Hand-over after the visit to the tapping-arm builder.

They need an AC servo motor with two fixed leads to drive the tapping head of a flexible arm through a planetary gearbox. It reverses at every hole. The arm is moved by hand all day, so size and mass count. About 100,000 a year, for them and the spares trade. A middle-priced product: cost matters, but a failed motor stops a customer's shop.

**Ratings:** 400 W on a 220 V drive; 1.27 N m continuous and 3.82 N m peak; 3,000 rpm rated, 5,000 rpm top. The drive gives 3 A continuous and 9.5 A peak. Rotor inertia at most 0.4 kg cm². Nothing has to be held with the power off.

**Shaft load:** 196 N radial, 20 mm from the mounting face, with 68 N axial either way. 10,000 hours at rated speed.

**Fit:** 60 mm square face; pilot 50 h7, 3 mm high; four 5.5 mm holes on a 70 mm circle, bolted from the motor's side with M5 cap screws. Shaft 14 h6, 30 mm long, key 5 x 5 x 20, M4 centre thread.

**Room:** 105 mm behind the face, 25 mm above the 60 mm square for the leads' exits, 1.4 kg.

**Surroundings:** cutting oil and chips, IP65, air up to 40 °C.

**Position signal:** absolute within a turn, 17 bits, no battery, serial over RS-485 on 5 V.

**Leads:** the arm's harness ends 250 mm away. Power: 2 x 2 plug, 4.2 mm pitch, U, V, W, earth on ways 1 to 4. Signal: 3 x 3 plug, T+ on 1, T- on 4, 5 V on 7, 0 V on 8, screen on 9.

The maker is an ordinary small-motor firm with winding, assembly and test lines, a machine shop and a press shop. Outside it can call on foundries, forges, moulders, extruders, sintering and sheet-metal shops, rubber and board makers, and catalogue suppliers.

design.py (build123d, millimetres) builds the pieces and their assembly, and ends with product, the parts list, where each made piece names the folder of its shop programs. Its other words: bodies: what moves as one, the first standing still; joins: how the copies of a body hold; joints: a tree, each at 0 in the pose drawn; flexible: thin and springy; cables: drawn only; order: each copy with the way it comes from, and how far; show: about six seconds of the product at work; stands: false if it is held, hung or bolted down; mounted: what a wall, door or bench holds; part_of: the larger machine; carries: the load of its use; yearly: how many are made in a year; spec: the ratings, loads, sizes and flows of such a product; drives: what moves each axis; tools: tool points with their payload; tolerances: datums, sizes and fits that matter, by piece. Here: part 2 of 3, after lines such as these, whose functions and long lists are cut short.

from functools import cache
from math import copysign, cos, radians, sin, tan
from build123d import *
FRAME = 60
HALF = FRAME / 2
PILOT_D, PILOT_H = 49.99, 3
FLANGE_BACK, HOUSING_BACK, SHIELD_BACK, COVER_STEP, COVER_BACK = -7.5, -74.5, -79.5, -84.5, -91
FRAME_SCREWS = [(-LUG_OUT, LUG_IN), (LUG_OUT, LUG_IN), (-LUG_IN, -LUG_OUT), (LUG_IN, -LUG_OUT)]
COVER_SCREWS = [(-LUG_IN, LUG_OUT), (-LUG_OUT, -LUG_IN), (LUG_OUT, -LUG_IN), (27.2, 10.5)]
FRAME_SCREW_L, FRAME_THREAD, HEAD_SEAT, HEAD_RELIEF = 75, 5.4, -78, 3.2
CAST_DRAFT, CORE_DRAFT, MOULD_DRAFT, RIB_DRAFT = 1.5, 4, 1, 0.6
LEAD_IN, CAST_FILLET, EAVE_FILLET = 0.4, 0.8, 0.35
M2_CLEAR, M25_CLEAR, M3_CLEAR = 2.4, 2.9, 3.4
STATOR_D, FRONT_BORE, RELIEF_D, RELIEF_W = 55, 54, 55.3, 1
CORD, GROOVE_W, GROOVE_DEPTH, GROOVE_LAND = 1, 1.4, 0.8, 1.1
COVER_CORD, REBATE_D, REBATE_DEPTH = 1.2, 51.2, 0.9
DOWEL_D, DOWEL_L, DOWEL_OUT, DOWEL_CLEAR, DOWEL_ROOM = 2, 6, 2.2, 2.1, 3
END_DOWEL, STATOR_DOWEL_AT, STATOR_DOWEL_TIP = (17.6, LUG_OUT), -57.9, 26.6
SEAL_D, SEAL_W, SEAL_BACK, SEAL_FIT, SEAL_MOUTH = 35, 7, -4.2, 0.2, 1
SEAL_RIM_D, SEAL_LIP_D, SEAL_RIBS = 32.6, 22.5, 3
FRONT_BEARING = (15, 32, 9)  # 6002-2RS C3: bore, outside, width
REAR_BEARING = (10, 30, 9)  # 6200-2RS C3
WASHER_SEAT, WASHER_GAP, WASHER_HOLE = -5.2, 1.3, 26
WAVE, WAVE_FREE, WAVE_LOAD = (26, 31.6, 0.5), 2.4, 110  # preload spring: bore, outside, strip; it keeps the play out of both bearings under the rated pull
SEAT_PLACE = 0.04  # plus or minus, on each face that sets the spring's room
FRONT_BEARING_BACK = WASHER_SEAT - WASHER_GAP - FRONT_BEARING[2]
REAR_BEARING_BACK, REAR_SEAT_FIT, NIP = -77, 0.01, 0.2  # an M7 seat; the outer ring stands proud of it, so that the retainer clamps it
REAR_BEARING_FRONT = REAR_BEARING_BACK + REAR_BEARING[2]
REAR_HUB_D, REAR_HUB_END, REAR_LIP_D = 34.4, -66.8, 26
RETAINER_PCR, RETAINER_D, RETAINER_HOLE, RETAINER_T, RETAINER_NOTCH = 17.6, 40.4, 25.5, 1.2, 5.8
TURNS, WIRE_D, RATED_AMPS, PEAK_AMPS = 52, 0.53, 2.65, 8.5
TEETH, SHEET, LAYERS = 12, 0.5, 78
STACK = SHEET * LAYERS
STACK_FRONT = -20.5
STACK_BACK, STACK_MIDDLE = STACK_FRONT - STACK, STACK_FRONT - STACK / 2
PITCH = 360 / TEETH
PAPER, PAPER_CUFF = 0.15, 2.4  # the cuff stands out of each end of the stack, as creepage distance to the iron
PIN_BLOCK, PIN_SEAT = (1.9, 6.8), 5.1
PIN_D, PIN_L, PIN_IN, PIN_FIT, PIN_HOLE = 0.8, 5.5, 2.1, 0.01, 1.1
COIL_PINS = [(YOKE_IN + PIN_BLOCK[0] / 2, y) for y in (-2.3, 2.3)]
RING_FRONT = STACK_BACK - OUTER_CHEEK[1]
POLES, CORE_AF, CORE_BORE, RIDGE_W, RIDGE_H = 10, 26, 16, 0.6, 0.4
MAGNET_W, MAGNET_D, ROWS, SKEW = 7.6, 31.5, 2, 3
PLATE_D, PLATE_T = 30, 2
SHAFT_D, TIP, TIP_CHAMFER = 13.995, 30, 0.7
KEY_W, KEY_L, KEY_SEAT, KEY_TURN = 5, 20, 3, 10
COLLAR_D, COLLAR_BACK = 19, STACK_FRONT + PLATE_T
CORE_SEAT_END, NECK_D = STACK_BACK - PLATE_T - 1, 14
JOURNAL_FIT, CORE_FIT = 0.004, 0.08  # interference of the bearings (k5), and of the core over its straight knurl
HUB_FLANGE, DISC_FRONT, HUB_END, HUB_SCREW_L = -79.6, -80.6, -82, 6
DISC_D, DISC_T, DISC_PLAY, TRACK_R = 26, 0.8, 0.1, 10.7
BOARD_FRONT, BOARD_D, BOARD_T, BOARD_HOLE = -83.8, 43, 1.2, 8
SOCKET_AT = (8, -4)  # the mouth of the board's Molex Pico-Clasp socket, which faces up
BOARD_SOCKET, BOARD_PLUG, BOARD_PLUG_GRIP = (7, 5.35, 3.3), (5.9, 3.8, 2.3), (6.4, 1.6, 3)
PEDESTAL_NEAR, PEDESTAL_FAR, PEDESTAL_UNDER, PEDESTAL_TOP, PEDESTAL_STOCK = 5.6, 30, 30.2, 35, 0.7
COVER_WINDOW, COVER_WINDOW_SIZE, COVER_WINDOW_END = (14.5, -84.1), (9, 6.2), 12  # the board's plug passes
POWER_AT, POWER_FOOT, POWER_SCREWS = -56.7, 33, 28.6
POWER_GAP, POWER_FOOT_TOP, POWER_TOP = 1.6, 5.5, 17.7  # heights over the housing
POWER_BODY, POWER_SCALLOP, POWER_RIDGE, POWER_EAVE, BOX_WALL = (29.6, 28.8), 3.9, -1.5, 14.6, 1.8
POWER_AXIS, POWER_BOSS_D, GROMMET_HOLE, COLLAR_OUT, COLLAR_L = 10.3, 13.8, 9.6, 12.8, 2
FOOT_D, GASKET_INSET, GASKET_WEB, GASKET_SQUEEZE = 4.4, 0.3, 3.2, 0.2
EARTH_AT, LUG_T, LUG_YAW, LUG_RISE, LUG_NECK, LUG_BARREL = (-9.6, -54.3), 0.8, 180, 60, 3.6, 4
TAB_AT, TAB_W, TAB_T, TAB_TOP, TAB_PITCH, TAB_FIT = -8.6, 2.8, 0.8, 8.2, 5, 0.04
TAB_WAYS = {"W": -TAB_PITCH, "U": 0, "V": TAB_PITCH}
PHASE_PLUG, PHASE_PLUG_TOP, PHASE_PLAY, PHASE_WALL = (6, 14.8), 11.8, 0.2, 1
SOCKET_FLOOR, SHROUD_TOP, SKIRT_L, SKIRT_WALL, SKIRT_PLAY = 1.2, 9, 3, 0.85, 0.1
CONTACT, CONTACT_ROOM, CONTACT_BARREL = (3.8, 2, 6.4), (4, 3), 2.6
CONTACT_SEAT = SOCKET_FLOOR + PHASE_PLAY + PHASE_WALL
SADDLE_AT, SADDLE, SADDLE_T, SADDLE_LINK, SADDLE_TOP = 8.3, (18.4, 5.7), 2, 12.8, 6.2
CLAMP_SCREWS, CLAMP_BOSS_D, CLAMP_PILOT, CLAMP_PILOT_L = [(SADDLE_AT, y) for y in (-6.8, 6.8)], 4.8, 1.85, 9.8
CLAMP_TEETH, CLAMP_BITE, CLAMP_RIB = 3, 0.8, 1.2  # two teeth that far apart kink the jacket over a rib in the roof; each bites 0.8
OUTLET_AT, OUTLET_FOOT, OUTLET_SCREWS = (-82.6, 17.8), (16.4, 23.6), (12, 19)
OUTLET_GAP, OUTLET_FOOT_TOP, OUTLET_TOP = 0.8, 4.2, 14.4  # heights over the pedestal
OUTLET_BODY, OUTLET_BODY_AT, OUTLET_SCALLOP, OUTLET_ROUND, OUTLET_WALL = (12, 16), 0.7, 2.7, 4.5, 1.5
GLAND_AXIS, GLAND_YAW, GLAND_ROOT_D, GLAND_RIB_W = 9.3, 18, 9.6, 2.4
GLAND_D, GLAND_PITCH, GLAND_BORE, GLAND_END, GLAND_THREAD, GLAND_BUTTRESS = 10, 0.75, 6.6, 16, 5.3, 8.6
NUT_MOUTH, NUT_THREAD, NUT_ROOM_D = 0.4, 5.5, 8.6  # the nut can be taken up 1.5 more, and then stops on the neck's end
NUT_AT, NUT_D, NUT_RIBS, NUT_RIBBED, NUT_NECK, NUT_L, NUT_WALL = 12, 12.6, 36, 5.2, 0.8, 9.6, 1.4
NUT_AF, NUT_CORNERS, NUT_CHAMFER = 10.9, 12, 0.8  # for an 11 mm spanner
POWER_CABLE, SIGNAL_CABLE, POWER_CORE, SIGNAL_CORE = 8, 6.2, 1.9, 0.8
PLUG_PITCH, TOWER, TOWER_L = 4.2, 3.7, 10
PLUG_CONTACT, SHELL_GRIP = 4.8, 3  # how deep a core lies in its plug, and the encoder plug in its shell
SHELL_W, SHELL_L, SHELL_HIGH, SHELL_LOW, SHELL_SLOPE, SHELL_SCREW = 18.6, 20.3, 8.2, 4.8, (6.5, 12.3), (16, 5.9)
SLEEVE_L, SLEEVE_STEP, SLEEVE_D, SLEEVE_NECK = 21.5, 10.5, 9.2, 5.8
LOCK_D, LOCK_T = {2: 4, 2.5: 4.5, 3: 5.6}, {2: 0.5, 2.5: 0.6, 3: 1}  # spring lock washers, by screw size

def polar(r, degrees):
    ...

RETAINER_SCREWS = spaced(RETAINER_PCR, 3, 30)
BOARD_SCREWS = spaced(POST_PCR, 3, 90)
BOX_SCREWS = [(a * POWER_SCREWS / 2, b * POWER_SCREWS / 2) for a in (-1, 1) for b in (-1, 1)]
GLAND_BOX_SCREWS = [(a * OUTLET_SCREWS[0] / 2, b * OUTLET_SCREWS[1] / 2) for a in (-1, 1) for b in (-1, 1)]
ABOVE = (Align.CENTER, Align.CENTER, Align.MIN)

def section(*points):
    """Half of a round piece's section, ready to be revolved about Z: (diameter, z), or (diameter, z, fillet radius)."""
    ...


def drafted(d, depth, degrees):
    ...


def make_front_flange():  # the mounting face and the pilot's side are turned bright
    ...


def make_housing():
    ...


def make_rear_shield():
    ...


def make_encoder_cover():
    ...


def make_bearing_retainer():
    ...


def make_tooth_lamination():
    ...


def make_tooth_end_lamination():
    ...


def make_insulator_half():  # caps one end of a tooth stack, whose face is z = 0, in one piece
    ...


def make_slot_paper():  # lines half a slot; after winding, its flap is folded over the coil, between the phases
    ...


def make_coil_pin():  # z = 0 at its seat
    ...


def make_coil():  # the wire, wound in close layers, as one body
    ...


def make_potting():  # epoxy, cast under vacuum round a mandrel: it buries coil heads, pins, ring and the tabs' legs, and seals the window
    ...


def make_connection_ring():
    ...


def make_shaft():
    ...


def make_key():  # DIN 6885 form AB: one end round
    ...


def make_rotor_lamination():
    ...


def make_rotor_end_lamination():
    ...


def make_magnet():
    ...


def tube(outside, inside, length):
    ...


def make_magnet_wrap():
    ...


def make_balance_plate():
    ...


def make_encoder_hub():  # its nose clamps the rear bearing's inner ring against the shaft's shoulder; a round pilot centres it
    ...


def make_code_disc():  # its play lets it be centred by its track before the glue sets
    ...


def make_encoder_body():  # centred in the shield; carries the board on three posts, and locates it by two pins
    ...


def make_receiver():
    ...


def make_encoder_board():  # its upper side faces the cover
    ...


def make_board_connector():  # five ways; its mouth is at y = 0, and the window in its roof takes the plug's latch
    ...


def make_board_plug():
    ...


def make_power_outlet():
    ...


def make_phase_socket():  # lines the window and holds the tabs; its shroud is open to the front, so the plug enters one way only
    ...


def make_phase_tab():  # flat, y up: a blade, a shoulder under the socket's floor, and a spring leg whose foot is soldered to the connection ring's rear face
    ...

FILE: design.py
def make_phase_contact():  # a flag receptacle, z = 0 at its mouth; its springs press on the tab
    barrel = Plane.YZ.offset(-CONTACT[0] / 2).shift_origin((-CONTACT[0] / 2, 0, POWER_AXIS - CONTACT_SEAT))
    with BuildPart() as contact:
        Box(*CONTACT, align=ABOVE)
        Box(TAB_W + 0.2, TAB_T - 0.08, CONTACT[2] - 0.3, align=ABOVE, mode=Mode.SUBTRACT)
        with Locations((0, 0, CONTACT[2])):
            Box(CONTACT[0], 0.6, 0.4, align=ABOVE)
        with BuildSketch(barrel):
            Circle(CONTACT_BARREL / 2)
            Circle(POWER_CORE / 2, mode=Mode.SUBTRACT)
        extrude(amount=CONTACT[0])
    return contact.part


def contact_rooms():
    """The plug's three cavities, open at the top, each with a notch for its core."""
    with BuildPart(mode=Mode.PRIVATE) as rooms:
        with BuildSketch(Plane.XY.offset(CONTACT_SEAT)), Locations(*[(TAB_AT, y) for y in TAB_WAYS.values()]):
            Rectangle(*CONTACT_ROOM)
        extrude(amount=PHASE_PLUG_TOP - CONTACT_SEAT, taper=-RIB_DRAFT)
        with Locations(*[(TAB_AT + PHASE_PLUG[0] / 2, y, POWER_AXIS - POWER_CORE / 2 - 0.1) for y in TAB_WAYS.values()]):
            Box(3 * PHASE_WALL, POWER_CORE + 0.3, 2 * POWER_CORE, align=ABOVE)
    return rooms.part


def make_cable_clamp():  # a toothed saddle, screwed up to the outlet's bosses; it carries the phase plug, so that the outlet plugs in as it is set down
    under, nose = SADDLE_TOP - SADDLE_T, SOCKET_FLOOR + PHASE_PLAY
    with BuildPart() as clamp:
        with BuildSketch(Plane.XY.offset(under)) as plan, Locations((TAB_AT, 0)):
            RectangleRounded(*PHASE_PLUG, LEAD_IN + 0.2)
        extrude(amount=nose - under)
        chamfer(clamp.edges().group_by(Axis.Z)[0], LEAD_IN)
        extrude(plan.sketch, amount=PHASE_PLUG_TOP - under, taper=RIB_DRAFT)
        with BuildSketch(Plane.XY.offset(under)):
            with Locations((SADDLE_AT, 0)):
                SlotOverall(*SADDLE, rotation=90)
                Rectangle(SADDLE_AT - TAB_AT, SADDLE_LINK, align=(Align.MAX, Align.CENTER))
            with Locations(*CLAMP_SCREWS):
                Circle(M2_CLEAR / 2, mode=Mode.SUBTRACT)
        extrude(amount=SADDLE_T)
        with BuildSketch(Plane.XZ), Locations((SADDLE_AT, SADDLE_TOP)), GridLocations(CLAMP_TEETH, 0, 2, 1):
            Trapezoid(CLAMP_RIB + 0.4, POWER_AXIS - POWER_CABLE / 2 + CLAMP_BITE - SADDLE_TOP, 62, align=(Align.CENTER, Align.MIN))
        extrude(amount=POWER_CABLE / 2, both=True)
        add(contact_rooms(), mode=Mode.SUBTRACT)
        with BuildSketch(Plane.XY.offset(CONTACT_SEAT)), Locations(*[(TAB_AT, y) for y in TAB_WAYS.values()]):  # funnels for the tabs
            Rectangle(TAB_W + 2 * PHASE_PLAY, TAB_T + 2 * PHASE_PLAY)
        extrude(amount=-PHASE_WALL, taper=-20, mode=Mode.SUBTRACT)
    return clamp.part


def gasket(foot, screws, gap):
    """A flat frame, notched round the outlet's feet; drawn as cut, before the screws squeeze it by a fifth."""
    with BuildPart() as piece:
        with BuildSketch():
            size = [s - 2 * GASKET_INSET for s in foot]
            Rectangle(*size)
            with Locations(*[(x + copysign(2, x), y + copysign(2, y)) for x, y in screws]):
                RectangleRounded(FOOT_D + 4, FOOT_D + 4, FOOT_D / 2, mode=Mode.SUBTRACT)
            with BuildSketch(mode=Mode.PRIVATE) as opening:
                Rectangle(*[s - 2 * GASKET_WEB for s in size])
                with Locations(*screws):
                    Circle(FOOT_D / 2 + GASKET_WEB, mode=Mode.SUBTRACT)
            add(opening.sketch, mode=Mode.SUBTRACT)
        extrude(amount=gap / (1 - GASKET_SQUEEZE))
    return piece.part


def make_power_gasket():
    return gasket((POWER_FOOT, POWER_FOOT), BOX_SCREWS, POWER_GAP)


def make_encoder_gasket():
    return gasket(OUTLET_FOOT, GLAND_BOX_SCREWS, OUTLET_GAP)


GLAND = Plane(origin=(0, 0, GLAND_AXIS), x_dir=(*polar(1, GLAND_YAW + 90), 0), z_dir=(*polar(1, GLAND_YAW), 0))


def outlet_shell(wall, z):
    """The encoder outlet's body from z up, rounded at the rear; with a wall, the hollow inside it."""
    rear, top = OUTLET_BODY_AT - OUTLET_BODY[0] / 2 + wall, OUTLET_TOP - wall
    with BuildPart(mode=Mode.PRIVATE) as shell:
        with BuildSketch(Plane.XY.offset(z)), Locations((OUTLET_BODY_AT, 0)):
            RectangleRounded(*[s - 2 * wall for s in OUTLET_BODY], OUTLET_SCALLOP if wall else 0.5)
        extrude(amount=top - z, taper=MOULD_DRAFT)
        with Locations(*[(x, y, z) for x, y in GLAND_BOX_SCREWS]):
            Cone(OUTLET_SCALLOP, drafted(OUTLET_SCALLOP, OUTLET_TOP / 2, MOULD_DRAFT), OUTLET_TOP, align=ABOVE, mode=Mode.SUBTRACT)
        with BuildSketch(Plane.XZ):
            r = OUTLET_ROUND - wall
            with Locations((rear - 0.1, top + 0.02)):
                Rectangle(r, r, align=(Align.MIN, Align.MAX))
            with Locations((rear - 0.1 + r, top + 0.02 - r)):
                Circle(r, mode=Mode.SUBTRACT)
        extrude(amount=OUTLET_FOOT[1], both=True, mode=Mode.SUBTRACT)
    return shell.part


def make_encoder_outlet():
    with BuildPart() as box:
        add(outlet_shell(0, OUTLET_FOOT_TOP))
        with BuildSketch(Plane.XY.offset(OUTLET_GAP)):
            RectangleRounded(*OUTLET_FOOT, 2.3)
        extrude(amount=OUTLET_FOOT_TOP - OUTLET_GAP, taper=MOULD_DRAFT)
        root, thread, drop = OUTLET_BODY[0] / 2 - OUTLET_WALL, GLAND_END - GLAND_THREAD, GLAND_AXIS - OUTLET_FOOT_TOP
        with BuildSketch(GLAND.offset(root)):  # the gland's neck, with a rib from the roof
            Circle(GLAND_ROOT_D / 2)
            Rectangle(GLAND_RIB_W, OUTLET_TOP - GLAND_AXIS, align=(Align.CENTER, Align.MIN))
        extrude(amount=thread - root)
        with BuildSketch(GLAND.offset(root)):  # its buttress
            Trapezoid(drafted(GLAND_ROOT_D, drop, RIB_DRAFT), drop, 90 - RIB_DRAFT, align=(Align.CENTER, Align.MAX))
        extrude(amount=GLAND_BUTTRESS - root)
        with BuildSketch(GLAND.offset(thread)):  # its moulded thread
            Circle(GLAND_D / 2)
        extrude(amount=GLAND_THREAD)
        add(outlet_shell(OUTLET_WALL, 0), mode=Mode.SUBTRACT)
        with BuildSketch(GLAND.offset(GLAND_END)):
            Circle(GLAND_BORE / 2 + 0.05)
        extrude(amount=3 - GLAND_END, taper=RIB_DRAFT, mode=Mode.SUBTRACT)
        with Locations(*GLAND_BOX_SCREWS):
            Cylinder(FOOT_D / 2 - 0.1, OUTLET_GAP, align=ABOVE)
            Hole(M2_CLEAR / 2)
    return box.part


def make_gland_nut():
    hexagon, floor = NUT_RIBBED + NUT_NECK, NUT_L - NUT_WALL
    with BuildPart() as nut:
        with BuildSketch():
            Circle(NUT_D / 2)
            with PolarLocations(NUT_D / 2, NUT_RIBS):
                Circle(0.22, mode=Mode.SUBTRACT)
        extrude(amount=NUT_RIBBED, taper=RIB_DRAFT)
        Cylinder(NUT_CORNERS / 2, hexagon, align=ABOVE)
        with BuildSketch(Plane.XY.offset(hexagon)):
            RegularPolygon(NUT_AF / 2, 6, major_radius=False, rotation=30)
            Circle(NUT_CORNERS / 2, mode=Mode.INTERSECT)
        extrude(amount=NUT_L - hexagon, taper=RIB_DRAFT)
        revolve(section((NUT_CORNERS - 2 * NUT_CHAMFER, NUT_L), (NUT_D, NUT_L), (NUT_D, NUT_L - NUT_CHAMFER - (NUT_D - NUT_CORNERS) / 2)), Axis.Z, mode=Mode.SUBTRACT)
        revolve(section((0, 0), (GLAND_D + 2 * NUT_MOUTH, 0), (GLAND_D, NUT_MOUTH), (GLAND_D, NUT_THREAD), (NUT_ROOM_D, NUT_THREAD),
                        (NUT_ROOM_D - 0.2, floor), (GLAND_BORE + 0.1, floor), (GLAND_BORE, NUT_L), (0, NUT_L)), Axis.Z, mode=Mode.SUBTRACT)
    return nut.part


def make_gland_seal():  # z = 0 at the neck's end; drawn free, before the nut squeezes it by a sixth and so onto the jacket
    fitted, squeeze = NUT_AT + NUT_L - NUT_WALL - GLAND_END, 0.4
    with BuildPart() as seal:
        revolve(section((SIGNAL_CABLE, -squeeze), (NUT_ROOM_D - 0.2, -squeeze), (NUT_ROOM_D - 0.2, fitted + squeeze), (SIGNAL_CABLE, fitted + squeeze)), Axis.Z)
    return seal.part


def make_grommet():  # z = 0 at the boss's face
    wall = POWER_FOOT / 2 - 0.5 - (POWER_BODY[0] / 2 - BOX_WALL)
    neck, barb = GROMMET_HOLE + 0.5, GROMMET_HOLE + 1.2
    with BuildPart() as grommet:
        revolve(section((POWER_CABLE, COLLAR_L), (COLLAR_OUT - 1, COLLAR_L), (COLLAR_OUT, COLLAR_L - 0.5), (COLLAR_OUT, 0), (neck, 0), (neck, -wall),
                        (barb, -wall), (GROMMET_HOLE - 0.4, -wall - 1.2), (POWER_CABLE, -wall - 1.2)), Axis.Z)
    return grommet.part


LUG_MOUTH = Pos(LUG_NECK, 0, LUG_T / 2) * Rot(0, 90 - LUG_RISE, 0)


def make_earth_lug():  # its barrel is bent up
    with BuildPart() as lug:
        with BuildSketch():
            Circle(2.9)
            Rectangle(LUG_NECK + 0.3, 2.6, align=(Align.MIN, Align.CENTER))
            Circle(1.6, mode=Mode.SUBTRACT)
        extrude(amount=LUG_T)
        with Locations(LUG_MOUTH):
            with Locations((0.15, 0, 0)):
                Box(0.5, 2.6, LUG_BARREL, align=ABOVE)
            with Locations((0, 0, 1.6)):
                Cylinder(1.4, LUG_BARREL - 1.6, align=ABOVE)
                Cylinder(POWER_CORE / 2, LUG_BARREL - 1.6, align=ABOVE, mode=Mode.SUBTRACT)
    return lug.part


# ======================================================================== plugs

def plug(ways, body_l):
    """A square crimp housing along X: the wires enter at x = 0, the keyed towers point to -X, the latch is on top."""
    side = ways * PLUG_PITCH + 1.2
    with BuildPart() as housing:
        Box(body_l, side, side, align=(Align.MAX, Align.CENTER, Align.CENTER))
        Box(1, side + 1, side + 1, align=(Align.MAX, Align.CENTER, Align.CENTER))
        with BuildSketch(Plane.YZ.offset(-body_l)):
            for i, place in enumerate(GridLocations(PLUG_PITCH, PLUG_PITCH, ways, ways).local_locations):
                h, key = TOWER / 2, 0.8 if (i // ways + i % ways) % 2 else 0.15
                with Locations(place):
                    Polygon((-h, -h), (h, -h), (h, h - key), (h - key, h), (key - h, h), (-h, h - key), align=None)
        extrude(amount=-TOWER_L)
        with BuildSketch(Plane.YZ.offset(-body_l - TOWER_L)):
            with GridLocations(PLUG_PITCH, PLUG_PITCH, ways, ways):
                Rectangle(2, 2)
        extrude(amount=TOWER_L - 2, mode=Mode.SUBTRACT)
        with BuildSketch(Plane.YZ):
            with GridLocations(PLUG_PITCH, PLUG_PITCH, ways, ways):
                Rectangle(3.4, 3.4)
        extrude(amount=-5, mode=Mode.SUBTRACT)
        with BuildSketch(Plane.XZ):  # the latch rocks on its post; a hook in front, a thumb pad behind
            x, z = -body_l, side / 2
            Polygon((x + 1.5, z), (x + 3, z), (x + 3, z + 2), (x + 6.5, z + 2), (x + 8, z + 2.4), (x + 8, z + 3.6), (x + 6, z + 3.1), (x - 8, z + 3.1),
                    (x - 8.6, z + 2.4), (x - 7, z + 0.7), (x - 6, z + 0.7), (x - 6, z + 2), (x + 1.5, z + 2), align=None)
        extrude(amount=1.8, both=True)
    return housing.part


def make_power_plug():
    return plug(2, 10)


def make_encoder_plug():
    return plug(3, 15)


def make_clamp_shell():  # two alike, face to face: each takes one screw's head and the other's nut
    side, (start, end), (screw_x, screw_y) = 3 * PLUG_PITCH + 1.2, SHELL_SLOPE, SHELL_SCREW
    with BuildPart() as shell:
        with BuildSketch(Plane.XZ):
            Polygon((0, 0), (SHELL_L, 0), (SHELL_L, SHELL_LOW - 0.5), (SHELL_L - 0.5, SHELL_LOW), (end, SHELL_LOW), (start, SHELL_HIGH), (0, SHELL_HIGH), align=None)
        extrude(amount=SHELL_W / 2, both=True)
        with Locations(*[(start + (end - start) * k / 6, 0, SHELL_HIGH + (SHELL_LOW - SHELL_HIGH) * k / 6) for k in range(1, 6)]):
            Cylinder(0.35, SHELL_W - 4, rotation=(90, 0, 0))  # grip ribs
        with Locations((0, 0, SHELL_HIGH - 1.3)):
            Box(2, 9, 2, align=ABOVE, mode=Mode.SUBTRACT)
        with BuildSketch(Plane.XZ):  # the hollow, with a groove for the plug's rim
            h = side / 2
            Polygon((0, 0), (end + 0.5, 0), (end + 0.5, SHELL_LOW - 1.6), (start - 0.5, h), (3, h), (3, h + 0.5), (2, h + 0.5), (2, h), (0, h), align=None)
        extrude(amount=side / 2, both=True, mode=Mode.SUBTRACT)
        with Locations((2.5, 0, 0)):
            Box(1, side + 1, side / 2 + 0.5, align=ABOVE, mode=Mode.SUBTRACT)
        with BuildSketch(Plane.YZ.offset(end)):
            Circle(SIGNAL_CABLE / 2 + 0.4)
        extrude(amount=SHELL_L - end, mode=Mode.SUBTRACT)
        with BuildSketch(Plane.XY.offset(SHELL_LOW)):
            with Locations((screw_x, -screw_y)):
                Circle(2.3)
            with Locations((screw_x, screw_y)):
                RegularPolygon(2.03, 6, major_radius=False)
        extrude(amount=-1.6, mode=Mode.SUBTRACT)
        with Locations((screw_x, -screw_y), (screw_x, screw_y)):
            Hole(2.2 / 2)
    return shell.part


def make_clamp_sleeve():
    return tube(SIGNAL_CABLE + 1, SIGNAL_CABLE, 11)


def make_shrink_sleeve():  # z = 0 where the cores come out
    with BuildPart() as sleeve:
        revolve(section((SLEEVE_NECK - 0.8, 0), (SLEEVE_NECK, 0), (SLEEVE_NECK, SLEEVE_STEP - 2), (SLEEVE_D, SLEEVE_STEP + 0.5), (SLEEVE_D, SLEEVE_L),
                        (POWER_CABLE, SLEEVE_L), (POWER_CABLE, SLEEVE_STEP + 0.8), (SLEEVE_NECK - 0.8, SLEEVE_STEP - 1.6)), Axis.Z)
    return sleeve.part


# ======================================================================== standard parts

def make_shaft_seal():  # z = 0 at its back; the ribbed channel faces out
    web, lip, top = 1.6, SHAFT_D - 0.4, SEAL_W
    with BuildPart() as seal:
        revolve(section((SEAL_D - 0.7, 0), (SEAL_D + SEAL_FIT, LEAD_IN), (SEAL_D + SEAL_FIT, top - LEAD_IN), (SEAL_D - 0.6, top), (SEAL_RIM_D, top),
                        (SEAL_RIM_D - 1, web), (SEAL_LIP_D + 0.6, web), (SEAL_LIP_D, top), (18, top), (17, top - 0.5), (15.5, top - 0.2), (lip, top + 0.2), (lip, top - 0.3),
                        (16, top - 2), (lip, top - 3.5), (17, 0)), Axis.Z)
        with BuildSketch(Plane.XY.offset(web)):
            with PolarLocations((SEAL_RIM_D + SEAL_LIP_D) / 4, SEAL_RIBS, 85):
                Rectangle((SEAL_RIM_D - SEAL_LIP_D) / 2 + 1, 1.4)
        extrude(amount=top - web - 0.8)
    return seal.part


def raceway(land, width):
    """Where the balls run in the inner ring, and so locate the outer one."""
    return [(land, width / 2 - 1.5), (land - 1, width / 2 - 0.8), (land - 1, width / 2 + 0.8), (land, width / 2 + 1.5)]


def inner_ring(bore, outside, width):
    land = bore + 0.32 * (outside - bore)
    with BuildPart() as ring:
        revolve(section((bore + 0.8, 0), (land, 0), *raceway(land, width), (land, width), (bore + 0.8, width), (bore, width - 0.4), (bore, 0.4)), Axis.Z)
    return ring.part


def outer_ring(bore, outside, width):  # one body with its balls, cage and both seals
    land, rim = bore + 0.32 * (outside - bore) + 0.1, outside - 0.25 * (outside - bore)
    with BuildPart() as ring:
        revolve(section((land, 0.3), (rim, 0.3), (rim, 0), (outside - 0.8, 0), (outside, 0.4), (outside, width - 0.4), (outside - 0.8, width),
                        (rim, width), (rim, width - 0.3), (land, width - 0.3), *raceway(land, width)[::-1]), Axis.Z)
    return ring.part


def make_wave_washer():  # three waves, drawn 0.3 over their fitted height
    (*diameters, thick), high = WAVE, WASHER_GAP + 0.3
    with BuildPart() as washer:
        rims = [Edge.make_spline([(*polar(d / 2, a), (high - thick) / 2 * cos(radians(3 * a)) - thick / 2) for a in range(0, 360, 15)], periodic=True) for d in diameters]
        add(Solid.extrude(Face.make_surface_from_curves(*rims), (0, 0, thick)))
    return washer.part


def o_ring(bore, cord=CORD):  # as it lies in its place, under 1 % over its own size
    with BuildPart() as ring:
        Torus((bore + cord) / 2, cord / 2)
    return ring.part


def make_dowel():  # ISO 2338
    with BuildPart() as dowel:
        Cylinder(DOWEL_D / 2, DOWEL_L, align=ABOVE)
        chamfer(dowel.edges().filter_by(GeomType.CIRCLE), 0.2)
    return dowel.part


def screw(d, length, head_d, head_h, crown, socket=None, pointed=False):
    """A screw with a hexagon socket, or else a cross recess."""
    tip, taper = (0.2 * d, 0.8 * d) if pointed else (0.76 * d, 0.12 * d)
    with BuildPart() as piece:
        revolve(section((0, -length), (tip, -length), (d, taper - length), (d, 0), (head_d, 0), (head_d, head_h), (0, head_h)), Axis.Z)
        fillet(piece.edges().filter_by(GeomType.CIRCLE).sort_by(Axis.Z)[-1], crown)
        with BuildSketch(Plane.XY.offset(head_h)):
            if socket:
                RegularPolygon(socket / 2, 6, major_radius=False)
            else:
                Rectangle(0.55 * head_d, 0.13 * head_d)
                Rectangle(0.13 * head_d, 0.55 * head_d)
        extrude(amount=-0.55 * head_h, mode=Mode.SUBTRACT)
    return piece.part


def pan_screw(d, length):  # ISO 7045
    head_d, head_h = {2: (4, 1.6), 2.5: (5, 2.1), 3: (5.6, 2.4)}[d]
    return screw(d, length, head_d, head_h, 0.55 * head_h)


def make_hub_screw():  # ISO 7380-2: its collar bears on the hub, round the D
    with BuildPart() as piece:
        add(screw(3, HUB_SCREW_L, 5.2, 1.65, 0.9, 2))
        Cylinder(6.9 / 2, 0.7, align=ABOVE)
    return piece.part


def lock_washer(d):  # pressed flat
    return tube(LOCK_D[d], d + 0.1, LOCK_T[d])


def make_shell_nut():  # ISO 4032 M2
    with BuildPart() as nut:
        with BuildSketch():
            RegularPolygon(2, 6, major_radius=False)
            Circle(1, mode=Mode.SUBTRACT)
        extrude(amount=1.6)
    return nut.part


# ======================================================================== assembly

MOTOR = Location(Plane(origin=(0, 0, HALF), x_dir=(0, 1, 0), z_dir=(1, 0, 0)))
ROTOR = MOTOR * Rot(0, 0, KEY_TURN)
TURNED = Rot(0, 180, 0)  # faces the rear
TOOTH = [MOTOR * Pos(0, 0, STACK_MIDDLE) * Rot(0, 0, 90 + PITCH * k) for k in range(TEETH)]
CAP_ENDS = [Rot(turn, 0, 0) * Pos(0, 0, STACK / 2) for turn in (0, 180)]  # front and rear, on a tooth
ROW = [ROTOR * Pos(0, 0, STACK_MIDDLE), ROTOR * Pos(0, 0, STACK_MIDDLE) * TURNED]
POLE = [row * Rot(0, 0, SKEW / 2 + 360 / POLES * k) for row in ROW for k in range(POLES)]
TABS = [Pos(0, y + TAB_T / 2, 0) * Rot(90, 0, 0) for y in TAB_WAYS.values()]  # in the power outlet
POWER = Pos(POWER_AT, 0, FRAME)
GROMMET = POWER * Pos(POWER_FOOT / 2 - 0.5, 0, POWER_AXIS) * Rot(0, 90, 0)
EARTH = Pos(EARTH_AT[1], EARTH_AT[0], FRAME) * Rot(0, 0, LUG_YAW)
OUTLET = Pos(*OUTLET_AT, HALF + PEDESTAL_TOP)
NECK = OUTLET * Location(GLAND)
CONNECTOR = MOTOR * Pos(*SOCKET_AT, BOARD_FRONT - BOARD_T) * TURNED
SHELL = Pos(-40.4, -47.6, 12.7) * Rot(0, 0, 5) * Rot(0, 7, 0) * Rot(34, 0, 0)
ENCODER_PLUG = SHELL * Pos(SHELL_GRIP, 0, 0) * Rot(180, 0, 0)
POWER_PLUG = Pos(-35.7, -68, 6.7) * Rot(0, 0, -7) * Rot(0, 25, 0) * Rot(58, 0, 0)
SLEEVE = Pos(-3.1, -75.2, SLEEVE_D / 2) * Rot(0, 0, 18) * Rot(0, 90, 0)

if __name__ == "__main__":
    tooth, insulator, coil, core, magnet = make_tooth_lamination(), make_insulator_half(), make_coil(), make_rotor_lamination(), make_magnet()
    frame_screw, cover_screw = screw(3, FRAME_SCREW_L, 5.5, 3, 0.3, 2.5), screw(2.5, 10, 4.5, 2.5, 0.25, 2)
    long_m2, short_m2, retainer_screw = pan_screw(2, 10), pan_screw(2, 8), pan_screw(2.5, 6)
    board_screw, m2_washer, m25_washer = pan_screw(2, 12), lock_washer(2), lock_washer(2.5)
    shell, plate, shell_nut = make_clamp_shell(), make_balance_plate(), make_shell_nut()
    tooth_end, core_end, paper, coil_pin = make_tooth_end_lamination(), make_rotor_end_lamination(), make_slot_paper(), make_coil_pin()
    dowel, tab, contact, clamp_screw = make_dowel(), make_phase_tab(), make_phase_contact(), screw(2.2, 9.5, 4.2, 1.8, 0.75, pointed=True)
    halves = [SHELL, SHELL * Rot(180, 0, 0)]
    groove = GROOVE_LAND + GROOVE_W / 2
    assembly = Compound(children=[
        MOTOR * make_housing(),  # Housing-1
        MOTOR * make_front_flange(),  # Front flange-1
        MOTOR * make_rear_shield(),  # Rear shield-1
        MOTOR * make_encoder_cover(),  # Encoder cover-1
        MOTOR * Pos(0, 0, FLANGE_BACK - groove) * o_ring(52.4),  # Flange O-ring-1
        MOTOR * Pos(0, 0, HOUSING_BACK + groove) * o_ring(53.4),  # Shield O-ring-1
        MOTOR * Pos(0, 0, SHIELD_BACK + REBATE_DEPTH / 2) * o_ring(48.3, COVER_CORD),  # Cover O-ring-1
        MOTOR * Pos(*END_DOWEL, FLANGE_BACK + DOWEL_OUT - DOWEL_L) * dowel,  # Dowel-1
        MOTOR * Pos(*END_DOWEL, HOUSING_BACK - DOWEL_OUT) * dowel,  # Dowel-2
        Pos(STATOR_DOWEL_AT, 0, HALF + STATOR_DOWEL_TIP) * dowel,  # Dowel-3
        *[MOTOR * Pos(x, y, HEAD_SEAT) * TURNED * frame_screw for x, y in FRAME_SCREWS],  # Frame screw
        *[MOTOR * Pos(x, y, COVER_STEP) * TURNED * m25_washer for x, y in COVER_SCREWS],  # Lock washer M2.5
        *[MOTOR * Pos(x, y, COVER_STEP - LOCK_T[2.5]) * TURNED * cover_screw for x, y in COVER_SCREWS],  # Cover screw
        *[place * Pos(0, 0, SHEET * i - STACK / 2) * tooth for place in TOOTH for i in range(LAYERS - 1)],  # Tooth lamination
        *[place * Pos(0, 0, STACK / 2 - SHEET) * tooth_end for place in TOOTH],  # Tooth end lamination
        *[place * end * insulator for place in TOOTH for end in CAP_ENDS],  # Insulator half
        *[place * Rot(turn, 0, 0) * paper for place in TOOTH for turn in (0, 180)],  # Slot paper
        *[place * CAP_ENDS[1] * Pos(x, y, PIN_SEAT) * coil_pin for place in TOOTH for x, y in COIL_PINS],  # Coil pin
        *[place * coil for place in TOOTH],  # Coil
        MOTOR * Pos(0, 0, RING_FRONT) * TURNED * make_connection_ring(),  # Connection ring-1
        POWER * make_phase_socket(),  # Phase socket-1
        *[POWER * place * tab for place in TABS],  # Phase tab
        MOTOR * make_potting(),  # Potting-1
        ROTOR * make_shaft(),  # Shaft-1
        ROTOR * make_key(),  # Key-1
        *[ROTOR * Pos(0, 0, z) * plate for z in (STACK_FRONT, STACK_BACK - PLATE_T)],  # Balance plate
        *[row * Pos(0, 0, SHEET * i) * core for row in ROW for i in range(LAYERS // ROWS - 1)],  # Rotor lamination
        *[row * Pos(0, 0, STACK / ROWS - SHEET) * core_end for row in ROW],  # Rotor end lamination
        *[pole * magnet for pole in POLE],  # Magnet
        ROTOR * Pos(0, 0, STACK_BACK) * make_magnet_wrap(),  # Magnet wrap-1
        MOTOR * Pos(0, 0, FRONT_BEARING_BACK) * inner_ring(*FRONT_BEARING),  # Front bearing inner ring-1

        MOTOR * Pos(0, 0, FRONT_BEARING_BACK) * outer_ring(*FRONT_BEARING),  # Front bearing outer ring-1
        MOTOR * Pos(0, 0, REAR_BEARING_BACK) * inner_ring(*REAR_BEARING),  # Rear bearing inner ring-1
        MOTOR * Pos(0, 0, REAR_BEARING_BACK) * outer_ring(*REAR_BEARING),  # Rear bearing outer ring-1
        MOTOR * Pos(0, 0, WASHER_SEAT - WASHER_GAP / 2) * make_wave_washer(),  # Wave washer-1
        MOTOR * Pos(0, 0, SEAL_BACK) * make_shaft_seal(),  # Shaft seal-1
        MOTOR * Pos(0, 0, REAR_BEARING_BACK - RETAINER_T) * make_bearing_retainer(),  # Bearing retainer-1
        *[MOTOR * Pos(x, y, REAR_BEARING_BACK - RETAINER_T) * TURNED * m25_washer for x, y in RETAINER_SCREWS],  # Lock washer M2.5
        *[MOTOR * Pos(x, y, REAR_BEARING_BACK - RETAINER_T - LOCK_T[2.5]) * TURNED * retainer_screw for x, y in RETAINER_SCREWS],  # Retainer screw
        MOTOR * make_encoder_body(),  # Encoder body-1
        ROTOR * make_encoder_hub(),  # Encoder hub-1
        ROTOR * Pos(0, 0, DISC_FRONT - DISC_T) * make_code_disc(),  # Code disc-1
        ROTOR * Pos(0, 0, HUB_END) * TURNED * make_hub_screw(),  # Hub screw-1
        MOTOR * Pos(0, 0, BOARD_FRONT) * TURNED * make_encoder_board(),  # Encoder board-1
        MOTOR * Pos(-TRACK_R, 0, BOARD_FRONT) * make_receiver(),  # Receiver-1
        CONNECTOR * make_board_connector(),  # Board connector-1
        CONNECTOR * make_board_plug(),  # Board plug-1
        EARTH * make_earth_lug(),  # Earth lug-1
        EARTH * Pos(0, 0, LUG_T) * lock_washer(3),  # Lock washer M3-1
        EARTH * Pos(0, 0, LUG_T + LOCK_T[3]) * pan_screw(3, 5),  # Earth screw-1
        POWER * make_power_gasket(),  # Power gasket-1
        POWER * make_power_outlet(),  # Power outlet-1
        GROMMET * make_grommet(),  # Grommet-1
        POWER * make_cable_clamp(),  # Cable clamp-1
        *[POWER * Pos(TAB_AT, y, CONTACT_SEAT) * contact for y in TAB_WAYS.values()],  # Phase contact
        *[POWER * Pos(x, y, SADDLE_TOP - SADDLE_T) * TURNED * clamp_screw for x, y in CLAMP_SCREWS],  # Clamp screw
        *[POWER * Pos(x, y, POWER_FOOT_TOP) * m2_washer for x, y in BOX_SCREWS],  # Lock washer M2
        *[POWER * Pos(x, y, POWER_FOOT_TOP + LOCK_T[2]) * long_m2 for x, y in BOX_SCREWS],  # Power outlet screw
        OUTLET * make_encoder_gasket(),  # Encoder gasket-1
        OUTLET * make_encoder_outlet(),  # Encoder outlet-1
        *[OUTLET * Pos(x, y, OUTLET_FOOT_TOP) * m2_washer for x, y in GLAND_BOX_SCREWS],  # Lock washer M2
        *[OUTLET * Pos(x, y, OUTLET_FOOT_TOP + LOCK_T[2]) * short_m2 for x, y in GLAND_BOX_SCREWS],  # Encoder outlet screw
        *[MOTOR * Pos(x, y, BOARD_FRONT - BOARD_T) * TURNED * m2_washer for x, y in BOARD_SCREWS],  # Lock washer M2
        *[MOTOR * Pos(x, y, BOARD_FRONT - BOARD_T - LOCK_T[2]) * TURNED * board_screw for x, y in BOARD_SCREWS],  # Board screw
        NECK * Pos(0, 0, GLAND_END) * make_gland_seal(),  # Gland seal-1
        NECK * Pos(0, 0, NUT_AT) * make_gland_nut(),  # Gland nut-1
        POWER_PLUG * make_power_plug(),  # Power plug-1
        SLEEVE * make_shrink_sleeve(),  # Shrink sleeve-1
        ENCODER_PLUG * make_encoder_plug(),  # Encoder plug-1
        *[half * shell for half in halves],  # Clamp shell
        *[half * Pos(SHELL_SCREW[0], -SHELL_SCREW[1], SHELL_LOW - 1.6) * short_m2 for half in halves],  # Shell screw
        *[half * Pos(*SHELL_SCREW, SHELL_LOW - 1.6) * shell_nut for half in halves],  # Shell nut
        SHELL * Pos(SHELL_SLOPE[1] + 1, 0, 0) * Rot(0, 90, 0) * make_clamp_sleeve(),  # Clamp sleeve-1
    ])


def copies(name, count, first=1):
    return [f"{name}-{i}" for i in range(first, first + count)]


def spot(place, *point):
    return (place * Pos(*point)).position


def way(place, *direction):
    return spot(place, *direction) - place.position


def rounded(vector):
    return [round(v, 2) for v in vector]


def lead(d, finish, points, start, end):
    """A cable through points, which leaves the first along start and meets the last along end."""
    points = [Vector(p) for p in points]
    ways = [Vector(start), *[(b - a).normalized() + (c - b).normalized() for a, b, c in zip(points, points[1:], points[2:])], Vector(end)]
    return {"d": d, "finish": finish, "through": [["frame", rounded(p), rounded(w.normalized())] for p, w in zip(points, ways)]}


def put(names, direction=None, travel=None):
    step = {"put": [names] if isinstance(names, str) else names}
    return step | {"from": rounded(direction), "travel": travel} if direction is not None else step


def one_by_one(names, direction, travel):
    return [put(name, direction, travel) for name in names]


def pan_head(size):
    return {"bought": f"ISO7045 {size}", "finish": "blackened steel"}


def on_skin(d, z):
    """A point of a round piece, on the side away from key and outlets."""
    return [0, round(-d / 2, 3), round(z, 3)]


def fit(d, z, under, over):
    """A round seat with its ISO 286 limits, which count from the whole millimetre."""
    return {"at": on_skin(d, z), "size": [round(round(d) + limit - d, 3) for limit in (under, over)]}


def seat_face(inside, outside, z):
    return {"at": on_skin((inside + outside) / 2, z), "place": SEAT_PLACE}


FRONT, REAR, UP, DOWN = (1, 0, 0), (-1, 0, 0), (0, 0, 1), (0, 0, -1)
BLACK = "#17181a"
TOOTH_STACKS = [[*copies("Tooth lamination", LAYERS - 1, 1 + (LAYERS - 1) * k), f"Tooth end lamination-{k + 1}"] for k in range(TEETH)]
CORE_STACKS = [[*copies("Rotor lamination", LAYERS // ROWS - 1, 1 + (LAYERS // ROWS - 1) * k), f"Rotor end lamination-{k + 1}"] for k in range(ROWS)]
CORE = [name for stack in CORE_STACKS for name in stack]
MAGNETS = copies("Magnet", ROWS * POLES)

# The power cable's cores: colour, place in the jacket, way in the plug, and course between sleeve and plug.
CORES = {"U": ("red", (0, 1), (1, -1), [(-10, -75, 5.7), (-19.5, -72.6, 4.9), (-28.5, -69.5, 5.8)]),
         "V": ("white", (1, 0), (-1, -1), [(-9.9, -76.2, 3), (-17, -75.3, 2.5), (-27, -72, 2.6)]),
         "W": ("black", (-1, 0), (1, 1), [(-9, -78.6, 4.4), (-15.5, -77.9, 6), (-24, -74.4, 8.2)]),
         "earth": ("green", (0, -1), (-1, 1), [(-9, -77.1, 6.6), (-16, -74.9, 7), (-26, -71.6, 5.2)])}
SLEEVE_MOUTH = {"U": (-0.6, 1.3), "V": (1.3, 0.6), "W": (0.6, -1.3), "earth": (-1.3, -0.6)}
SIGNAL_WAYS = {"red": 7, "black": 8, "blue": 1, "violet": 4, "grey": 9}  # the encoder's cores in the order of the board's plug, and their ways in the nine-way plug
JACKET_END, SIGNAL_END, CORE_SPREAD = -12, 5, 1.4
# Slack: the power outlet stands on its side while the earth screw is driven, and the cover lifts 35 mm to reach the board's plug.
EARTH_LOOP = [(-0.7, -0.4, 12.6), (-3.7, -3.4, 13.6), (-4.7, -8, 12.3), (-4.6, -10.1, 9.2)]  # in the power outlet
SIGNAL_LOOP = [(17.5, 14.3, -85.9, 0), (14, 12.5, -87.1, 45), (12.5, 9, -87.8, 90), (12.5, 4.5, -87.8, 90), (12.5, 0, -87.8, 90), (11, -3.7, -87.8, 45),
               (7.3, -5.2, -87.8, 0), (3.9, -3.6, -87.8, -45), (2.3, -0.2, -87.8, -90), (2.5, 3.2, -87.7, -85), (1.1, 6.3, -87.1, -50)]  # y, x, z and heading from straight down


def inner_core(name):
    """From the jacket's end in the outlet to its contact in the phase plug, or to the earth lug."""
    colour, (y, z), _, _ = CORES[name]
    start = spot(GROMMET, CORE_SPREAD * z, CORE_SPREAD * y, JACKET_END)
    if name == "earth":
        barrel = EARTH * LUG_MOUTH
        return lead(POWER_CORE, f"{colour} plastic", [start, *[spot(POWER, *p) for p in EARTH_LOOP], spot(barrel, 0, 0, LUG_BARREL), spot(barrel, 0, 0, 1.7)],
                    REAR, way(barrel, 0, 0, -1))
    notch, crimp = (spot(POWER, TAB_AT + x, TAB_WAYS[name], POWER_AXIS) for x in (PHASE_PLUG[0] / 2, -1))
    return {"d": POWER_CORE, "finish": f"{colour} plastic", "through": [["frame", rounded(p), REAR] for p in (start, notch, crimp)]}


def outer_core(name):
    colour, _, (y, z), course = CORES[name]
    mouth, contact = [spot(POWER_PLUG, x, y * PLUG_PITCH / 2, z * PLUG_PITCH / 2) for x in (0.5, -PLUG_CONTACT)]
    return lead(POWER_CORE, f"{colour} plastic", [spot(SLEEVE, *SLEEVE_MOUTH[name], 8), spot(SLEEVE, *SLEEVE_MOUTH[name], 0), *course, mouth, contact],
                way(SLEEVE, 0, 0, -1), way(POWER_PLUG, -1, 0, 0))


def signal_core(i, colour):
    """From the jacket's end in the encoder outlet, through the pedestal and a loop over the board, to way i of the board's plug."""
    window = Vector(COVER_WINDOW[1] - 0.6, COVER_WINDOW[0] + 0.9 * i, HALF + PEDESTAL_TOP)
    loop = [spot(MOTOR * Pos(x, y, z), *polar(0.9 * i, -heading), 0) for y, x, z, heading in SIGNAL_LOOP]
    return lead(SIGNAL_CORE, f"{colour} plastic", [spot(NECK, 0.9 * i, 0, SIGNAL_END), window, window + (-0.7, 0, -13), *loop, spot(CONNECTOR, -i, BOARD_PLUG_GRIP[1], BOARD_SOCKET[2] / 2)],
                way(NECK, 0, 0, -1), DOWN)


def shell_core(colour):
    """From the jacket's end in the clamp shell to its contact in the encoder plug."""
    row, column = divmod(SIGNAL_WAYS[colour] - 1, 3)
    course = [(SHELL_SLOPE[1] - SHELL_GRIP, CORE_SPREAD), (0, PLUG_PITCH), (-PLUG_CONTACT, PLUG_PITCH)]
    return {"d": SIGNAL_CORE, "finish": f"{colour} plastic",
            "through": [["frame", rounded(spot(ENCODER_PLUG, x, (1 - column) * pitch, (row - 1) * pitch)), rounded(way(ENCODER_PLUG, -1, 0, 0))] for x, pitch in course]}


# Supply: the servo drive, in its own cabinet, holds the breaker, overload trip, contactor, stop button and braking resistor.
#   Motor: inverter, 3 x 220 V, 2.65 A rated, 8.5 A peak; plug ways 1 to 3, 0.75 mm2 red U, white V and black W, to the phase plug, its tabs and the connection ring.
#   Earth: plug way 4, 0.75 mm2 green, to the lug on the housing's bare metal; bare joint faces and screws bond flange, shield and cover.
#   There is no brake.
#   Encoder: 5 V, 0.1 A from the drive; red 5 V, black 0 V, blue T+ and violet T- of the RS-485 pair and the grey screen, from the nine-way plug to the board's plug.
#   Receiver: 3.3 V from the board's regulator.
# Heat: 69 W of loss at the rated load bring the frame to 100 C in air of 40 C, and the winding to 125 C. The insulation is class F. The encoder's chips
#   are 125 C grades and its plug a 105 C one; it reports its temperature to the drive, which trips at 105 C.
CABLES = [
    lead(POWER_CABLE, f"{BLACK} rubber",
         [spot(GROMMET, 0, 0, JACKET_END), spot(GROMMET, 0, 0, COLLAR_L), (-27, 1, 71), (-11, 6, 72), (5, 13, 71), (21, 19, 66), (38, 20, 58), (53, 14, 47),
          (63, -2, 34), (64, -19, 23), (59, -37, 14), (48, -53, 8), (32, -63, 5), spot(SLEEVE, 0, 0, SLEEVE_L), spot(SLEEVE, 0, 0, SLEEVE_STEP + 0.8)],
         FRONT, way(SLEEVE, 0, 0, -1)),
    lead(SIGNAL_CABLE, f"{BLACK} rubber",
         [spot(NECK, 0, 0, SIGNAL_END), spot(NECK, 0, 0, NUT_AT + NUT_L), (-50, 26.5, 73), (-28, 34, 69), (-9, 44, 63), (10, 51, 54), (32, 50, 42), (49, 40, 28),
          (54, 21, 16), (51, 1, 8), (41, -17, 4), (25, -31, 4), (6, -40, 6), spot(SHELL, SHELL_L + 4, 0, 0), spot(SHELL, SHELL_SLOPE[1], 0, 0)],
         way(NECK, 0, 0, 1), way(SHELL, -1, 0, 0)),
    *[inner_core(name) for name in CORES],
    *[outer_core(name) for name in CORES],
    *[signal_core(i - 2, colour) for i, colour in enumerate(SIGNAL_WAYS)],
    *[shell_core(colour) for colour in SIGNAL_WAYS],
]

def stacked(names, direction):
    """The die stacks the sheets as it blanks them, and delivers each stack as one piece."""
    return [put(names[0]), *one_by_one(names[1:], direction, 2)]


ORDER = [
    *[{"group": f"tooth {k + 1}", "steps": [
        *stacked(stack, FRONT), put(f"Insulator half-{2 * k + 1}", FRONT, 5), put(f"Insulator half-{2 * k + 2}", REAR, 5), put(copies("Coil pin", 2, 2 * k + 1), REAR, 6),
        *[put(f"Slot paper-{2 * k + 1 + i}", way(TOOTH[k], 0, side, 0), 10) for i, side in enumerate((1, -1))],
        put(f"Coil-{k + 1}") | {"in_place": "wound"}]} for k, stack in enumerate(TOOTH_STACKS)],
    # the teeth slide into each other's tongues, are clamped round on a mandrel, and their twelve seams are laser-welded
    {"group": "stator", "steps": [put("@tooth 1"), *one_by_one([f"@tooth {k + 1}" for k in range(1, TEETH)], FRONT, 58), put("Connection ring-1", REAR, 10)]},
    *[{"group": f"core {k + 1}", "steps": stacked(stack, direction)} for k, (stack, direction) in enumerate(zip(CORE_STACKS, (FRONT, REAR)))],
    # the rear bearing is pressed in by its outer ring, with the shield's hub on the anvil
    {"group": "shield", "steps": [
        put("Rear shield-1"), put(["Rear bearing inner ring-1", "Rear bearing outer ring-1"], REAR, 15), put("Bearing retainer-1", REAR, 6),
        put(copies("Lock washer M2.5", 3, 5), REAR, 6), put(copies("Retainer screw", 3), REAR, 10), put("Shield O-ring-1", FRONT, 8)]},
    {"group": "rotor", "steps": [
        put("Shaft-1"), *one_by_one(["Balance plate-1", "@core 1", "@core 2"], REAR, 65),
        # the magnets are laid against the front plate; once their glue has set, the rear plate is pressed up to core or magnets, whichever ends further back
        *[put(name, way(pole, 1, 0, 0), 8) for name, pole in zip(MAGNETS, POLE)], put("Balance plate-2", REAR, 65),
        put("Magnet wrap-1") | {"in_place": "wound"},
        # a sleeve presses each bearing on by its inner ring, with the shaft's other end on the anvil; the shield rides free on its bearing
        put(["Front bearing inner ring-1", "Front bearing outer ring-1"], FRONT, 48), put("@shield", REAR, 18)]},
    {"group": "flange", "steps": [put("Front flange-1"), put("Wave washer-1", REAR, 13), put("Flange O-ring-1", REAR, 8)]},
    {"group": "phase socket", "steps": [put("Phase socket-1"), put(copies("Phase tab", 3), DOWN, 12)]},
    {"group": "disc", "steps": [put("Encoder hub-1"), put("Code disc-1", REAR, 4)]},
    {"group": "encoder board", "steps": [put("Encoder board-1"), put("Receiver-1", FRONT, 4), put("Board connector-1", REAR, 5)]},
    # each outlet is part of a finished, tested harness: its cable is threaded through it before the contacts are crimped on
    {"group": "phase plug", "steps": [put("Cable clamp-1"), put(copies("Phase contact", 3), UP, 11)]},
    {"group": "power outlet", "steps": [put("Power outlet-1"), put("Grommet-1", FRONT, 8), put("@phase plug", DOWN, 14), put(copies("Clamp screw", 2), DOWN, 14)]},
    {"group": "encoder outlet", "steps": [put("Encoder outlet-1"), *one_by_one(["Gland seal-1", "Gland nut-1"], way(NECK, 0, 0, 1), 12)]},
    # the board's plug goes down the pedestal's way as the outlet is set on the cover
    {"group": "cover", "steps": [put("Encoder cover-1"), *one_by_one(["Encoder gasket-1", "@encoder outlet"], UP, 18),
                                 put(copies("Lock washer M2", 4, 5), UP, 15), put(copies("Encoder outlet screw", 4), UP, 22)]},
    {"group": "encoder plug", "steps": [
        put("Clamp shell-2"), *one_by_one(["Encoder plug-1", "Clamp sleeve-1", "Clamp shell-1"], way(SHELL, 0, 0, 1), 20),
        *[put(f"{name}-{i}", way(SHELL, 0, 0, side), 12) for name in ("Shell nut", "Shell screw") for i, side in ((1, 1), (2, -1))]]},
    put("Housing-1"), put("Dowel-1", FRONT, 6), put("Dowel-2", REAR, 6), put("Dowel-3", UP, 6),
    put("@stator", REAR, 64),  # the housing is heated, and shrinks onto it
    put("@phase socket", UP, 14),  # the tabs' legs are soldered to the ring through the housing's open rear
    put("Potting-1") | {"in_place": "poured"},
    # with the flange down, the rotor is lowered between centres, against the magnets' pull; its front bearing passes the stator and slides into its seat
    put("@flange", FRONT, 12), put("@rotor", REAR, 110), put(copies("Frame screw", 4), REAR, 80),
    put("Shaft seal-1", FRONT, 36), put("Key-1", way(ROTOR, 0, 1, 0), 8),
    *one_by_one(["Power gasket-1", "Earth lug-1", "Lock washer M3-1", "Earth screw-1", "@power outlet"], UP, 20),
    put(copies("Lock washer M2", 4), UP, 15), put(copies("Power outlet screw", 4), UP, 25),
    *one_by_one(["Encoder body-1", "@disc", "Hub screw-1", "@encoder board"], REAR, 12),
    put(copies("Lock washer M2", 3, 9), REAR, 10), put(copies("Board screw", 3), REAR, 15),
    put("Cover O-ring-1", REAR, 12), put("Board plug-1", UP, 5), put("@cover", REAR, 32), put(copies("Lock washer M2.5", 4), REAR, 12), put(copies("Cover screw", 4), REAR, 20),
    *one_by_one(["Shrink sleeve-1", "Power plug-1", "@encoder plug"], UP, 30),
    # Phasing, on the test stand: the shaft is spun, and the encoder stores its angle to the winding's back-EMF and its error of eccentricity.
    # The hub's flat and the board's pins keep that setting.
]

FRONT_BEARING_AT, REAR_BEARING_AT = FRONT_BEARING_BACK + FRONT_BEARING[2] / 2, REAR_BEARING_BACK + REAR_BEARING[2] / 2
TOLERANCES = {
    "Shaft": {"features": [fit(SHAFT_D, TIP / 2, -0.011, 0),  # h6
                           fit(FRONT_BEARING[0] + JOURNAL_FIT, FRONT_BEARING_AT, 0.001, 0.009), fit(REAR_BEARING[0] + JOURNAL_FIT, REAR_BEARING_AT, 0.001, 0.007),  # k5
                           seat_face(FRONT_BEARING[0], COLLAR_D, FRONT_BEARING_BACK), seat_face(REAR_BEARING[0], NECK_D, REAR_BEARING_FRONT)]},
    "Front flange": {"features": [fit(PILOT_D, PILOT_H / 2, -0.025, 0),  # h7
                                  seat_face(WASHER_HOLE, FRONT_BEARING[1], WASHER_SEAT)]},
    "Housing": {"features": [seat_face(STATOR_D, FRAME, HOUSING_BACK)]},
    "Rear shield": {"features": [fit(REAR_BEARING[1] - REAR_SEAT_FIT, REAR_BEARING_AT, -0.021, 0),  # M7
                                 seat_face(REAR_LIP_D, REAR_BEARING[1], REAR_BEARING_FRONT), seat_face(STATOR_D, FRAME, HOUSING_BACK)]},
}

product = {
    "name": "AC servo motor, 60 mm flange, 400 W, with cables",
    "yearly": 100000,
    "pieces": {
        "Housing": {"folder": "housing", "material": "aluminium 6063-T6", "finish": f"{BLACK} paint"},
        "Front flange": {"folder": "front_flange", "material": "aluminium A380", "finish": "aluminium"},  # its sides keep their black coat
        "Rear shield": {"folder": "rear_shield", "material": "aluminium A380", "finish": f"{BLACK} paint"},
        "Encoder cover": {"folder": "encoder_cover", "material": "aluminium A380", "finish": f"{BLACK} paint"},
        "Shaft": {"folder": "shaft", "material": "steel C45", "finish": "steel"},
        "Tooth lamination": {"folder": "tooth_lamination", "material": "electrical steel M400-50A", "finish": "steel"},
        "Rotor lamination": {"folder": "rotor_lamination", "material": "electrical steel M400-50A", "finish": "steel"},
        "Tooth end lamination": {"folder": "tooth_end_lamination", "material": "electrical steel M400-50A", "finish": "steel"},
        "Rotor end lamination": {"folder": "rotor_end_lamination", "material": "electrical steel M400-50A", "finish": "steel"},
        "Insulator half": {"folder": "insulator_half", "material": "PPS-GF40", "finish": "#b9a888 plastic"},
        "Phase socket": {"folder": "phase_socket", "material": "PBT-GF30 V0", "finish": "light grey plastic"},
        "Phase tab": {"folder": "phase_tab", "material": "brass C260", "finish": "tin"},
        "Cable clamp": {"folder": "cable_clamp", "material": "PBT-GF30 V0", "finish": "light grey plastic"},
        "Connection ring": {"folder": "connection_ring", "material": "FR4", "finish": "green plastic"},
        "Balance plate": {"folder": "balance_plate", "material": "brass C260", "finish": "brass"},
        "Bearing retainer": {"folder": "bearing_retainer", "material": "galvanised steel DX51D", "finish": "zinc steel"},
        "Encoder hub": {"folder": "encoder_hub", "material": "brass C360", "finish": "brass"},
        "Encoder body": {"folder": "encoder_body", "material": "PBT-GF30", "finish": "black plastic"},
        "Encoder board": {"folder": "encoder_board", "material": "FR4", "finish": "green plastic"},
        "Power outlet": {"folder": "power_outlet", "material": "PBT-GF30 V0", "finish": f"{BLACK} plastic"},
        "Encoder outlet": {"folder": "encoder_outlet", "material": "PA6-GF30 V0", "finish": f"{BLACK} plastic",
                           "threads": [{"male": True, "d": GLAND_D, "pitch": GLAND_PITCH, "from": rounded(GLAND.from_local_coords((0, 0, GLAND_END))),
                                        "to": rounded(GLAND.from_local_coords((0, 0, GLAND_END - GLAND_THREAD)))}]},
        "Gland nut": {"folder": "gland_nut", "material": "PA6 V0", "finish": f"{BLACK} plastic",
                      "threads": [{"male": False, "d": GLAND_D, "pitch": GLAND_PITCH, "from": [0, 0, NUT_MOUTH], "to": [0, 0, NUT_THREAD]}]},
        "Power gasket": {"folder": "power_gasket", "material": "rubber NBR", "finish": "black rubber"},
        "Encoder gasket": {"folder": "encoder_gasket", "material": "rubber NBR", "finish": "black rubber"},
        "Coil": {"bought": f"enamelled copper wire {WIRE_D} mm, inverter grade 2, 200 C, {TURNS} turns", "material": "copper", "finish": "copper", "grams": 11},
        "Slot paper": {"bought": f"aramid-polyester slot insulation NMN {PAPER} mm, class F, 7 kV", "material": "aramid paper", "finish": "#efe6c8 plastic", "grams": 0.2},
        "Coil pin": {"bought": f"tinned terminal pin {PIN_D} x {PIN_L}, with a barbed foot", "material": "phosphor bronze", "finish": "tin", "grams": 0.02},
        "Potting": {"bought": "heat-conducting epoxy resin for vacuum potting, class F", "material": "epoxy", "finish": "#e6e0d0 plastic", "grams": 28},
        "Magnet": {"bought": "sintered NdFeB N45SH loaf magnet 19.5 x 7.6 x 2.75, nickel plated", "material": "NdFeB", "finish": "nickel", "grams": 2.9},
        "Magnet wrap": {"bought": "resin-bonded glass banding tape 0.25", "material": "glass fibre", "finish": "#d8c98a plastic", "grams": 1.8},
        "Key": {"bought": "parallel key DIN 6885 AB 5 x 5 x 20", "material": "steel C45", "finish": "steel", "grams": 3.8},
        "Front bearing inner ring": {"bought": "BEARING 6002", "grams": 9},
        "Front bearing outer ring": {"bought": "BEARING 6002", "grams": 21},
        "Rear bearing inner ring": {"bought": "BEARING 6200", "grams": 9},
        "Rear bearing outer ring": {"bought": "BEARING 6200", "grams": 23},
        "Wave washer": {"bought": f"bearing preload wave spring {WAVE[0]} x {WAVE[1]} x {WAVE[2]}, free height {WAVE_FREE}, {WAVE_LOAD} N at {WASHER_GAP}",
                        "material": "spring steel", "finish": "blackened steel", "grams": 1, "flexible": True},
        "Shaft seal": {"bought": "radial shaft seal 14 x 35 x 7, NBR, with dust lip", "material": "rubber NBR", "finish": "black rubber", "grams": 8},
        "Flange O-ring": {"bought": "ORING 52x1"},
        "Shield O-ring": {"bought": "ORING 53x1"},
        "Cover O-ring": {"bought": "ORING 48x1.2"},
        "Dowel": {"bought": f"ISO2338 {DOWEL_D}x{DOWEL_L}"},
        "Code disc": {"bought": "reflective glass code disc 26 x 10 x 0.8, with an absolute and a fine track", "material": "glass", "finish": "chrome", "grams": 0.9},
        "Receiver": {"bought": "reflective absolute encoder chip QFN 5 x 5, with regulated LED, differential sine and cosine, 22-bit interpolator and SPI, 3.3 V, 125 C",
                     "material": "epoxy", "finish": "black plastic", "grams": 0.1},
        "Board connector": {"bought": "Molex Pico-Clasp socket, 5 ways, 1 A, 105 C", "material": "PA6", "finish": "white plastic", "grams": 0.15},
        "Board plug": {"bought": "Molex Pico-Clasp keyed plug with crimp contacts, 5 ways, 1 A, 105 C", "material": "PA6", "finish": "white plastic", "grams": 0.1},
        "Phase contact": {"bought": "crimp flag receptacle terminal 2.8 x 0.8, 0.75 mm2, 10 A", "material": "phosphor bronze", "finish": "tin", "grams": 0.25},
        "Earth lug": {"bought": "crimp ring terminal M3, 0.75 mm2", "material": "copper", "finish": "tin", "grams": 0.2},
        "Grommet": {"bought": "cable grommet for 8 mm, NBR", "material": "rubber NBR", "finish": f"{BLACK} rubber", "grams": 0.4},
        "Gland seal": {"bought": "cable gland sealing grommet for 6 mm, NBR", "material": "rubber NBR", "finish": "black rubber", "grams": 0.1},
        "Power plug": {"bought": "latching plug 2 x 2, 4.2 mm pitch, 600 V 9 A, with crimp contacts", "material": "PA6", "finish": "black plastic", "grams": 2},
        "Encoder plug": {"bought": "latching plug 3 x 3, 4.2 mm pitch, with crimp contacts", "material": "PA6", "finish": "#2c2d30 plastic", "grams": 5},
        "Clamp shell": {"bought": "strain relief shell half for a 3 x 3 plug", "material": "PA6", "finish": "#222326 plastic", "grams": 1.3},
        "Clamp sleeve": {"bought": "rubber cable sleeve 6 x 11", "material": "rubber", "finish": "black rubber", "grams": 0.2},
        "Shrink sleeve": {"bought": "heat-shrink sleeve 12/4, polyolefin", "material": "polyolefin", "finish": f"{BLACK} rubber", "grams": 0.3},
        "Frame screw": {"bought": f"ISO4762 M3x{FRAME_SCREW_L}", "finish": "blackened steel"},
        "Cover screw": {"bought": "ISO4762 M2.5x10", "finish": "blackened steel"},
        "Hub screw": {"bought": f"button head screw with collar ISO 7380-2, M3 x {HUB_SCREW_L}", "material": "steel", "finish": "blackened steel", "grams": 0.6,
                      "threads": [{"male": True, "d": 3, "pitch": 0.5, "from": [0, 0, 0], "to": [0, 0, -HUB_SCREW_L]}]},
        "Clamp screw": {"bought": "TAPPING 2.2x9.5"},
        "Retainer screw": pan_head("M2.5x6"),
        "Board screw": pan_head("M2x12"),
        "Earth screw": {"bought": "ISO7045 M3x5"},
        "Power outlet screw": pan_head("M2x10"),
        "Encoder outlet screw": pan_head("M2x8"),
        "Shell screw": pan_head("M2x8"),
        "Shell nut": {"bought": "ISO4032 M2"},
        "Lock washer M3": {"bought": "lock washer DIN 7980 M3", "material": "spring steel", "finish": "blackened steel", "grams": 0.13},
        "Lock washer M2.5": {"bought": "spring lock washer M2.5, 2.6 x 4.5 x 0.6", "material": "spring steel", "finish": "blackened steel", "grams": 0.05},
        "Lock washer M2": {"bought": "spring lock washer M2, 2.1 x 4 x 0.5", "material": "spring steel", "finish": "blackened steel", "grams": 0.04},
    },
